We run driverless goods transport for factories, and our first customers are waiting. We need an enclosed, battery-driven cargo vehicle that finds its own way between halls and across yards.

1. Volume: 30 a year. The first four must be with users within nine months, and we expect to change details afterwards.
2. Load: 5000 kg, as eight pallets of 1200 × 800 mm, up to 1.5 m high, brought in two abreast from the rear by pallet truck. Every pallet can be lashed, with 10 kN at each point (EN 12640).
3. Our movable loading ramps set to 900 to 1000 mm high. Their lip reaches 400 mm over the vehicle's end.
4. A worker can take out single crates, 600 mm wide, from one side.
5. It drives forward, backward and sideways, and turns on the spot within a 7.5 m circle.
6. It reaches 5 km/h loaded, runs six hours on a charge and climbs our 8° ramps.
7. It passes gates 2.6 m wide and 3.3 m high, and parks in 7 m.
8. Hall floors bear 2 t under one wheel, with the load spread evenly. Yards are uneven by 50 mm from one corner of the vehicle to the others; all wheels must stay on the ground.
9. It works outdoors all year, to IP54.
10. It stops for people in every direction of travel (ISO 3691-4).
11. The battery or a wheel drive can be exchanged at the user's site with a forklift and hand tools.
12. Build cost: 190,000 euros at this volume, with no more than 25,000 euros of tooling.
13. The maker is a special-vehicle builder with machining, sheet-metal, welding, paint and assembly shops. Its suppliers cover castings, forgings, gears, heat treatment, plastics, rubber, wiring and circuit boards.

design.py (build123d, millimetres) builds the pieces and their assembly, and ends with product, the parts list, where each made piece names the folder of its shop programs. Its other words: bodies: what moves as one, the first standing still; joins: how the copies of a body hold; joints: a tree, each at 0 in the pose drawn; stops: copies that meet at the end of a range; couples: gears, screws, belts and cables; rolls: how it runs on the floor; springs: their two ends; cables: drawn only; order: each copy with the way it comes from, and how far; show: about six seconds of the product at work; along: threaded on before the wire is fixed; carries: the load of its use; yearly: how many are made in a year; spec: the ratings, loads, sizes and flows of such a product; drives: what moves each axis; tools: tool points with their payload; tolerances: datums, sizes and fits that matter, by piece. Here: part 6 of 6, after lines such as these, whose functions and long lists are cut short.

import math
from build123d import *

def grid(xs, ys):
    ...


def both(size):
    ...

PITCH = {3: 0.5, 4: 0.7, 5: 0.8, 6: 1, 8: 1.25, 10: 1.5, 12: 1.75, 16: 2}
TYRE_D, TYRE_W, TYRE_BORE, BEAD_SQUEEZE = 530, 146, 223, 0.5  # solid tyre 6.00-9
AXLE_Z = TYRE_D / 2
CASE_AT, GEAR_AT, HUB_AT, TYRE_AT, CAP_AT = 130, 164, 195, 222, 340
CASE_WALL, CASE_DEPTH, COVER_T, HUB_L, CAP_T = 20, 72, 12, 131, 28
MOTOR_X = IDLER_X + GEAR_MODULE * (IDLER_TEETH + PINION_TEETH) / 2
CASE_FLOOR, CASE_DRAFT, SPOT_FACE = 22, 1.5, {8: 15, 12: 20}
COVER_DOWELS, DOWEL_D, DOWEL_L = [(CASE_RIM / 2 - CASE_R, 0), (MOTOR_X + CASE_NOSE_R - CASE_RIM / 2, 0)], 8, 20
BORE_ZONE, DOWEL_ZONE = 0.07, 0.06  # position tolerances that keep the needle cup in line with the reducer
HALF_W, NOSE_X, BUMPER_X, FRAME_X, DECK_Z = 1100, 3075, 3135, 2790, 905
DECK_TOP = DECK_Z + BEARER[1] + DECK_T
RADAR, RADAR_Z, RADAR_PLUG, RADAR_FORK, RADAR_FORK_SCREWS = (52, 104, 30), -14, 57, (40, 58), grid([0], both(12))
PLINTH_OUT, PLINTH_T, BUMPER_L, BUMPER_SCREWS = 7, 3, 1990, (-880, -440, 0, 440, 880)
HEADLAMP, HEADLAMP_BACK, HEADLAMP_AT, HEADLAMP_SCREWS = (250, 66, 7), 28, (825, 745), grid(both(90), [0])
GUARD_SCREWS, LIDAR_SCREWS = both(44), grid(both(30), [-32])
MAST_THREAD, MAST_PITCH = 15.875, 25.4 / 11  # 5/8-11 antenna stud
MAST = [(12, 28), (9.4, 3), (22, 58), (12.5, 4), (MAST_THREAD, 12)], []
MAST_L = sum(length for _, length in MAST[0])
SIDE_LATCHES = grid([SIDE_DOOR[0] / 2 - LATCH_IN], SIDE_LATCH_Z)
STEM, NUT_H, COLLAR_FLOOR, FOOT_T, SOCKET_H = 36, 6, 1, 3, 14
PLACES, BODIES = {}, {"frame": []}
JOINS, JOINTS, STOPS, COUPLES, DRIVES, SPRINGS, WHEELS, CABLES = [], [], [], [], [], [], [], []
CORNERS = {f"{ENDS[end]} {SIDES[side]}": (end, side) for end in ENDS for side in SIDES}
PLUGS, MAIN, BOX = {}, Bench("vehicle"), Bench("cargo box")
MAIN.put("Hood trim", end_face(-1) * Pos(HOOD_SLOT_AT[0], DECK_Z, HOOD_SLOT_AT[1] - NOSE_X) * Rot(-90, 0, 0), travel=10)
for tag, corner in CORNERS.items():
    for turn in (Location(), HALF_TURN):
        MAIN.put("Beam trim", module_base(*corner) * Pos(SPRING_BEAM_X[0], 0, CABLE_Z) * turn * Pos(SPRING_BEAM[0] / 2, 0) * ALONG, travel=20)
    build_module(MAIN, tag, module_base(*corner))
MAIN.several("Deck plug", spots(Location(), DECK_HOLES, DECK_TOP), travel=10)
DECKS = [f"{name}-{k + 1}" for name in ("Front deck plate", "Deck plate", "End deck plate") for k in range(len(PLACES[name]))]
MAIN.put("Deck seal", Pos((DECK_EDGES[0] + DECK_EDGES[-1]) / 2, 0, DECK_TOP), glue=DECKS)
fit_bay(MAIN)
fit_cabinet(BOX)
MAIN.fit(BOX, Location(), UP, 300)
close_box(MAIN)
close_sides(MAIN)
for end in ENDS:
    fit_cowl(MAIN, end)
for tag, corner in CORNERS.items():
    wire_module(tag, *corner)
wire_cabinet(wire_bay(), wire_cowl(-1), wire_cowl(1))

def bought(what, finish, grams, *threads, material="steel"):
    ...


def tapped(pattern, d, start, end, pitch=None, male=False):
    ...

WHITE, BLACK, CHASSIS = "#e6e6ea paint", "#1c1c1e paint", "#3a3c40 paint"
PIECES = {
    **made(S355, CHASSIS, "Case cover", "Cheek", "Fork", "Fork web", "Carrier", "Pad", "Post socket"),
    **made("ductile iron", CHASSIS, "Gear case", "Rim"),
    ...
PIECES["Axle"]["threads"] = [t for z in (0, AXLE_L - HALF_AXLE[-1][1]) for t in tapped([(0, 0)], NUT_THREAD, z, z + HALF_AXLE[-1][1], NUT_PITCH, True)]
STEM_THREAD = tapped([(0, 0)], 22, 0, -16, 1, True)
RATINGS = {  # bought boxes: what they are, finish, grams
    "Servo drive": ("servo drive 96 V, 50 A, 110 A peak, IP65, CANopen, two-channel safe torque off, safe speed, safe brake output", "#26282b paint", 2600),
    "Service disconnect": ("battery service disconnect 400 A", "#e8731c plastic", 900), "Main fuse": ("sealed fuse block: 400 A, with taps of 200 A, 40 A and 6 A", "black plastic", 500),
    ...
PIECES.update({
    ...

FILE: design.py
    "Standoff": {"bought": "STANDOFF M3x12"}, "Clinch nut": {"bought": "CLINCH M5"}, "Latch cam": bought("ramped cam 46 for a T-handle latch", "zinc steel", 45),
    "Panel nut": bought("panel nut M22 x 1", "black plastic", 3, tapped([(0, 0)], 22, 0, NUT_H, 1), material="PA6"),
    "Stop button": bought("emergency stop button 22 mm, two contacts", "#d01818 plastic", 60, STEM_THREAD, material="PA6"),
    "Stop collar": bought("guard collar for a stop button", "#9a9ca0 plastic", 12, material="PA6"),
    "Signal lamp": bought("LED signal lamp 22 mm, 24 V 1 W", "#8fe6ff plastic", 35, STEM_THREAD, material="PC"),
    "Push button": bought("push button 22 mm, IP67", "steel", 40, STEM_THREAD), "Key switch": bought("key switch 22 mm, IP67", "black plastic", 60, STEM_THREAD, material="PA6"),
    "Whip aerial": bought("UHF whip aerial, bulkhead mount", "black plastic", 70, STEM_THREAD, material="TPU"),
    "Headlamp": bought("LED headlamp 24 V 18 W with brass inserts", "#17181a plastic", 380, tapped(HEADLAMP_SCREWS, 4, 0, HEADLAMP[2] - 1.5), material="PC"),
    "Work lamp": bought("LED work lamp 24 V 16 W with bracket", WHITE, 520, material="aluminium"),
    "Bumper": bought("safety switching edge 46 x 53 on aluminium rail, two channels", "#2a2b2e rubber", 3200, tapped(grid(BUMPER_SCREWS, [0]), 5, 0, 12), material="aluminium"),
    "Lidar": bought("outdoor 3D safety lidar, PoE 10 W, with switchable protective fields and two safe outputs", "#24188c plastic", 800, tapped([(x, -y) for x, y in LIDAR_SCREWS], 5, 0, 12), material="aluminium"),
    "Radar": {**bought("safety radar with switchable protective fields, CANopen Safety, 24 V, with brass inserts", "#e6e6ea plastic", 200, material="PBT"),
              "threads": [{"male": False, "d": 5, "pitch": PITCH[5], "from": [way * RADAR[0] / 2, 0, 0], "to": [way * (RADAR[0] / 2 - 11), 0, 0]} for way in both(1)]},
    "GNSS antenna": bought("survey GNSS antenna, 5/8-11", "#34363a plastic", 420, tapped([(0, 0)], MAST_THREAD, 0, 20, MAST_PITCH), material="ASA"),
    "Router": bought("outdoor 5G router, PoE", BLACK, 750, material="aluminium"), "Radio": bought("outdoor Wi-Fi client with rod aerial, PoE", BLACK, 1200, material="aluminium"),
    "Battery": bought("lithium iron phosphate pack 96 V 460 Ah, IP67, with self-powered manager, 24 V wake-up input, protection, thermistors and heater", "#2b2d31 paint", 450000),
    "Charge contacts": bought("two-pole charging contact plate 150 A with pilot and 24 V wake-up contacts", "#8a6a3c plastic", 1900, material="PA6"),
    **{name: bought(*rating, material="PA6" if "plastic" in rating[1] else "aluminium") for name, rating in RATINGS.items()},
})
PIECES["Mast"]["threads"] = [*tapped([(0, 0)], MAST[0][0][0], 0, MAST[0][0][1], male=True), *tapped([(0, 0)], MAST_THREAD, MAST_L - MAST[0][-1][1], MAST_L, MAST_PITCH, True)]


def steered(angle):
    """All four modules turn, each by its wheels running against each other."""
    run = round(angle * (TYRE_AT + TYRE_W / 2) / AXLE_Z, 1)
    return {f"{tag} {what}": value for tag, (_, side) in CORNERS.items() for what, value in (("swivel", angle), ("outer wheel", -side * run), ("inner wheel", side * run))}


SIDE_LOCKS = [f"side door latch {k + 1}" for k in range(len(SIDE_LATCHES))]
PAYLOAD = 5000
product = {
    "name": "Enclosed 5 t omnidirectional carrier",
    "yearly": 30,
    # Seams of the box, the roof fittings and the gear cases also get sealant; the corners of front panels and cargo doors are welded tight, and no weld bead is drawn
    # Bay and cowls are drained, not sealed: all that lies in them is IP65 or better
    "pieces": PIECES, "bodies": BODIES, "joins": JOINS, "joints": JOINTS, "stops": STOPS, "couples": COUPLES, "drives": DRIVES, "springs": SPRINGS,
    "rolls": {"along": [1, 0, 0], "wheels": WHEELS},
    # 96 V, 44 kWh battery > service disconnect > fuse 400 A > two contactors in series, with precharge > distributor > eight servo drives (2 x 10 mm2, 63 A fuses; 50 A, 110 A peak).
    #   Each drive feeds one motor and its brake by the orange cable, and reads its encoder by the green one. The drives of a module read its two proximity switches and its swivel encoder.
    #   Tail contacts and hatch socket charge at 150 A, each through two contactors of its own, one in each pole, which close only while its pilot contact is made.
    #   The distributor's unswitched bar feeds both converters, which run only while their enable loop is shut: by the key, and by the battery manager above 10 % charge. Parked, the manager sleeps on its own cells.
    #   Each inlet also brings the charger's 24 V to the bay node, which passes it through a diode to the manager and to that inlet's two coils: a flat or tripped pack wakes up and charges with both converters off. Like the pilot, these contacts make last.
    # 24 V, 40 A converter > 6 mm2 > bay node, with a fuse on each port: 7.5 A for the logic and 1 A brakes of the four drives at each end; 2 A for each charging contactor, the insulation monitor, the inertial unit,
    #   the battery manager, and key switch and buttons; 10 A for the trunk to the interface board, which draws 6.5 A. The board's six fuses: safety controller with junction boxes, radars and precharge relays 3.15 A (1.7 A drawn);
    #   outside lamps and sounders, on cores of their own to the junction boxes, 4 A (2.3); work lamps 2.5 A (1.3); motion controller 1.6 A (0.5); each stop channel 1 A (0.3). A short in a lamp's lead leaves both controllers running.
    # 12 V, 15 A converter > navigation computer > satellite receiver and Ethernet switch, whose ports power both lidars, the router and the radio.
    # The protective fields of both lidars and six radars, four stop buttons, two bumpers, three door switches and both charging pilots go in two channels to the safety controller.
    #   Each lidar sees one end and one flank, and has a lead of its own to the junction box. The controller picks the fields by the drives' safe speed and the swivel angles:
    #   1.5 m ahead at 1.46 m/s (0.44 in 0.3 s of response, 0.71 of braking, 0.35 to spare), and 0.7 m sideways or spinning at 0.5 m/s at most. The field ahead is muted only to dock, at a safely limited 0.1 m/s, which a bumper covers.
    #   On a trip it has the drives ramp down at 1.5 m/s2 (SS1), and after 1 s drops the board's two force-guided relays.
    #   Each relay has a yellow trunk of its own to the safety node, and from there holds one main contactor and one torque-off and brake input of every drive.
    #   The precharge's two relays in series have their own outputs and trunk: they close for 3 s (47 ohm x 16 mF: 98 %), then both channels come on together, and they open again.
    #   The break contacts of the board's relays and the mirror contacts of contactors and precharge relays are read back before each start.
    "cables": CABLES,
    "order": MAIN.steps,
    "tolerances": {name: {"features": [{"at": [MOTOR_X, 0, bore_z], "position": BORE_ZONE}, *({"at": [*spot, dowel_z], "position": DOWEL_ZONE} for spot in COVER_DOWELS)]}
                   for name, bore_z, dowel_z in (("Case cover", COVER_T / 2, COVER_T / 2), ("Gear case", CASE_FLOOR / 2, CASE_DEPTH - DOWEL_L / 4))},
    "tools": [{"on": "Deck plate-1", "at": [0, 0, DECK_TOP], "payload_kg": PAYLOAD}],
    "carries": [{"on": DECKS, "newtons": round(PAYLOAD * 9.81, -2)}],
    "spec": {"size": [2 * BUMPER_X, None, None], "grams": 5900000, "volts": 96, "watts": 32000, "ip": 54, "run_hours": 6},
    "show": [{"light": True, "seconds": 0.3}, {"move": {"roll": -1500}, "seconds": 1.6}, {"move": steered(90), "seconds": 1.2}, {"move": steered(-45), "seconds": 1.2}, {"move": steered(0), "seconds": 0.6},
             {"move": {lock: 90 for lock in SIDE_LOCKS}, "seconds": 0.3}, {"move": {"side door": 110}, "seconds": 1.2}],
}
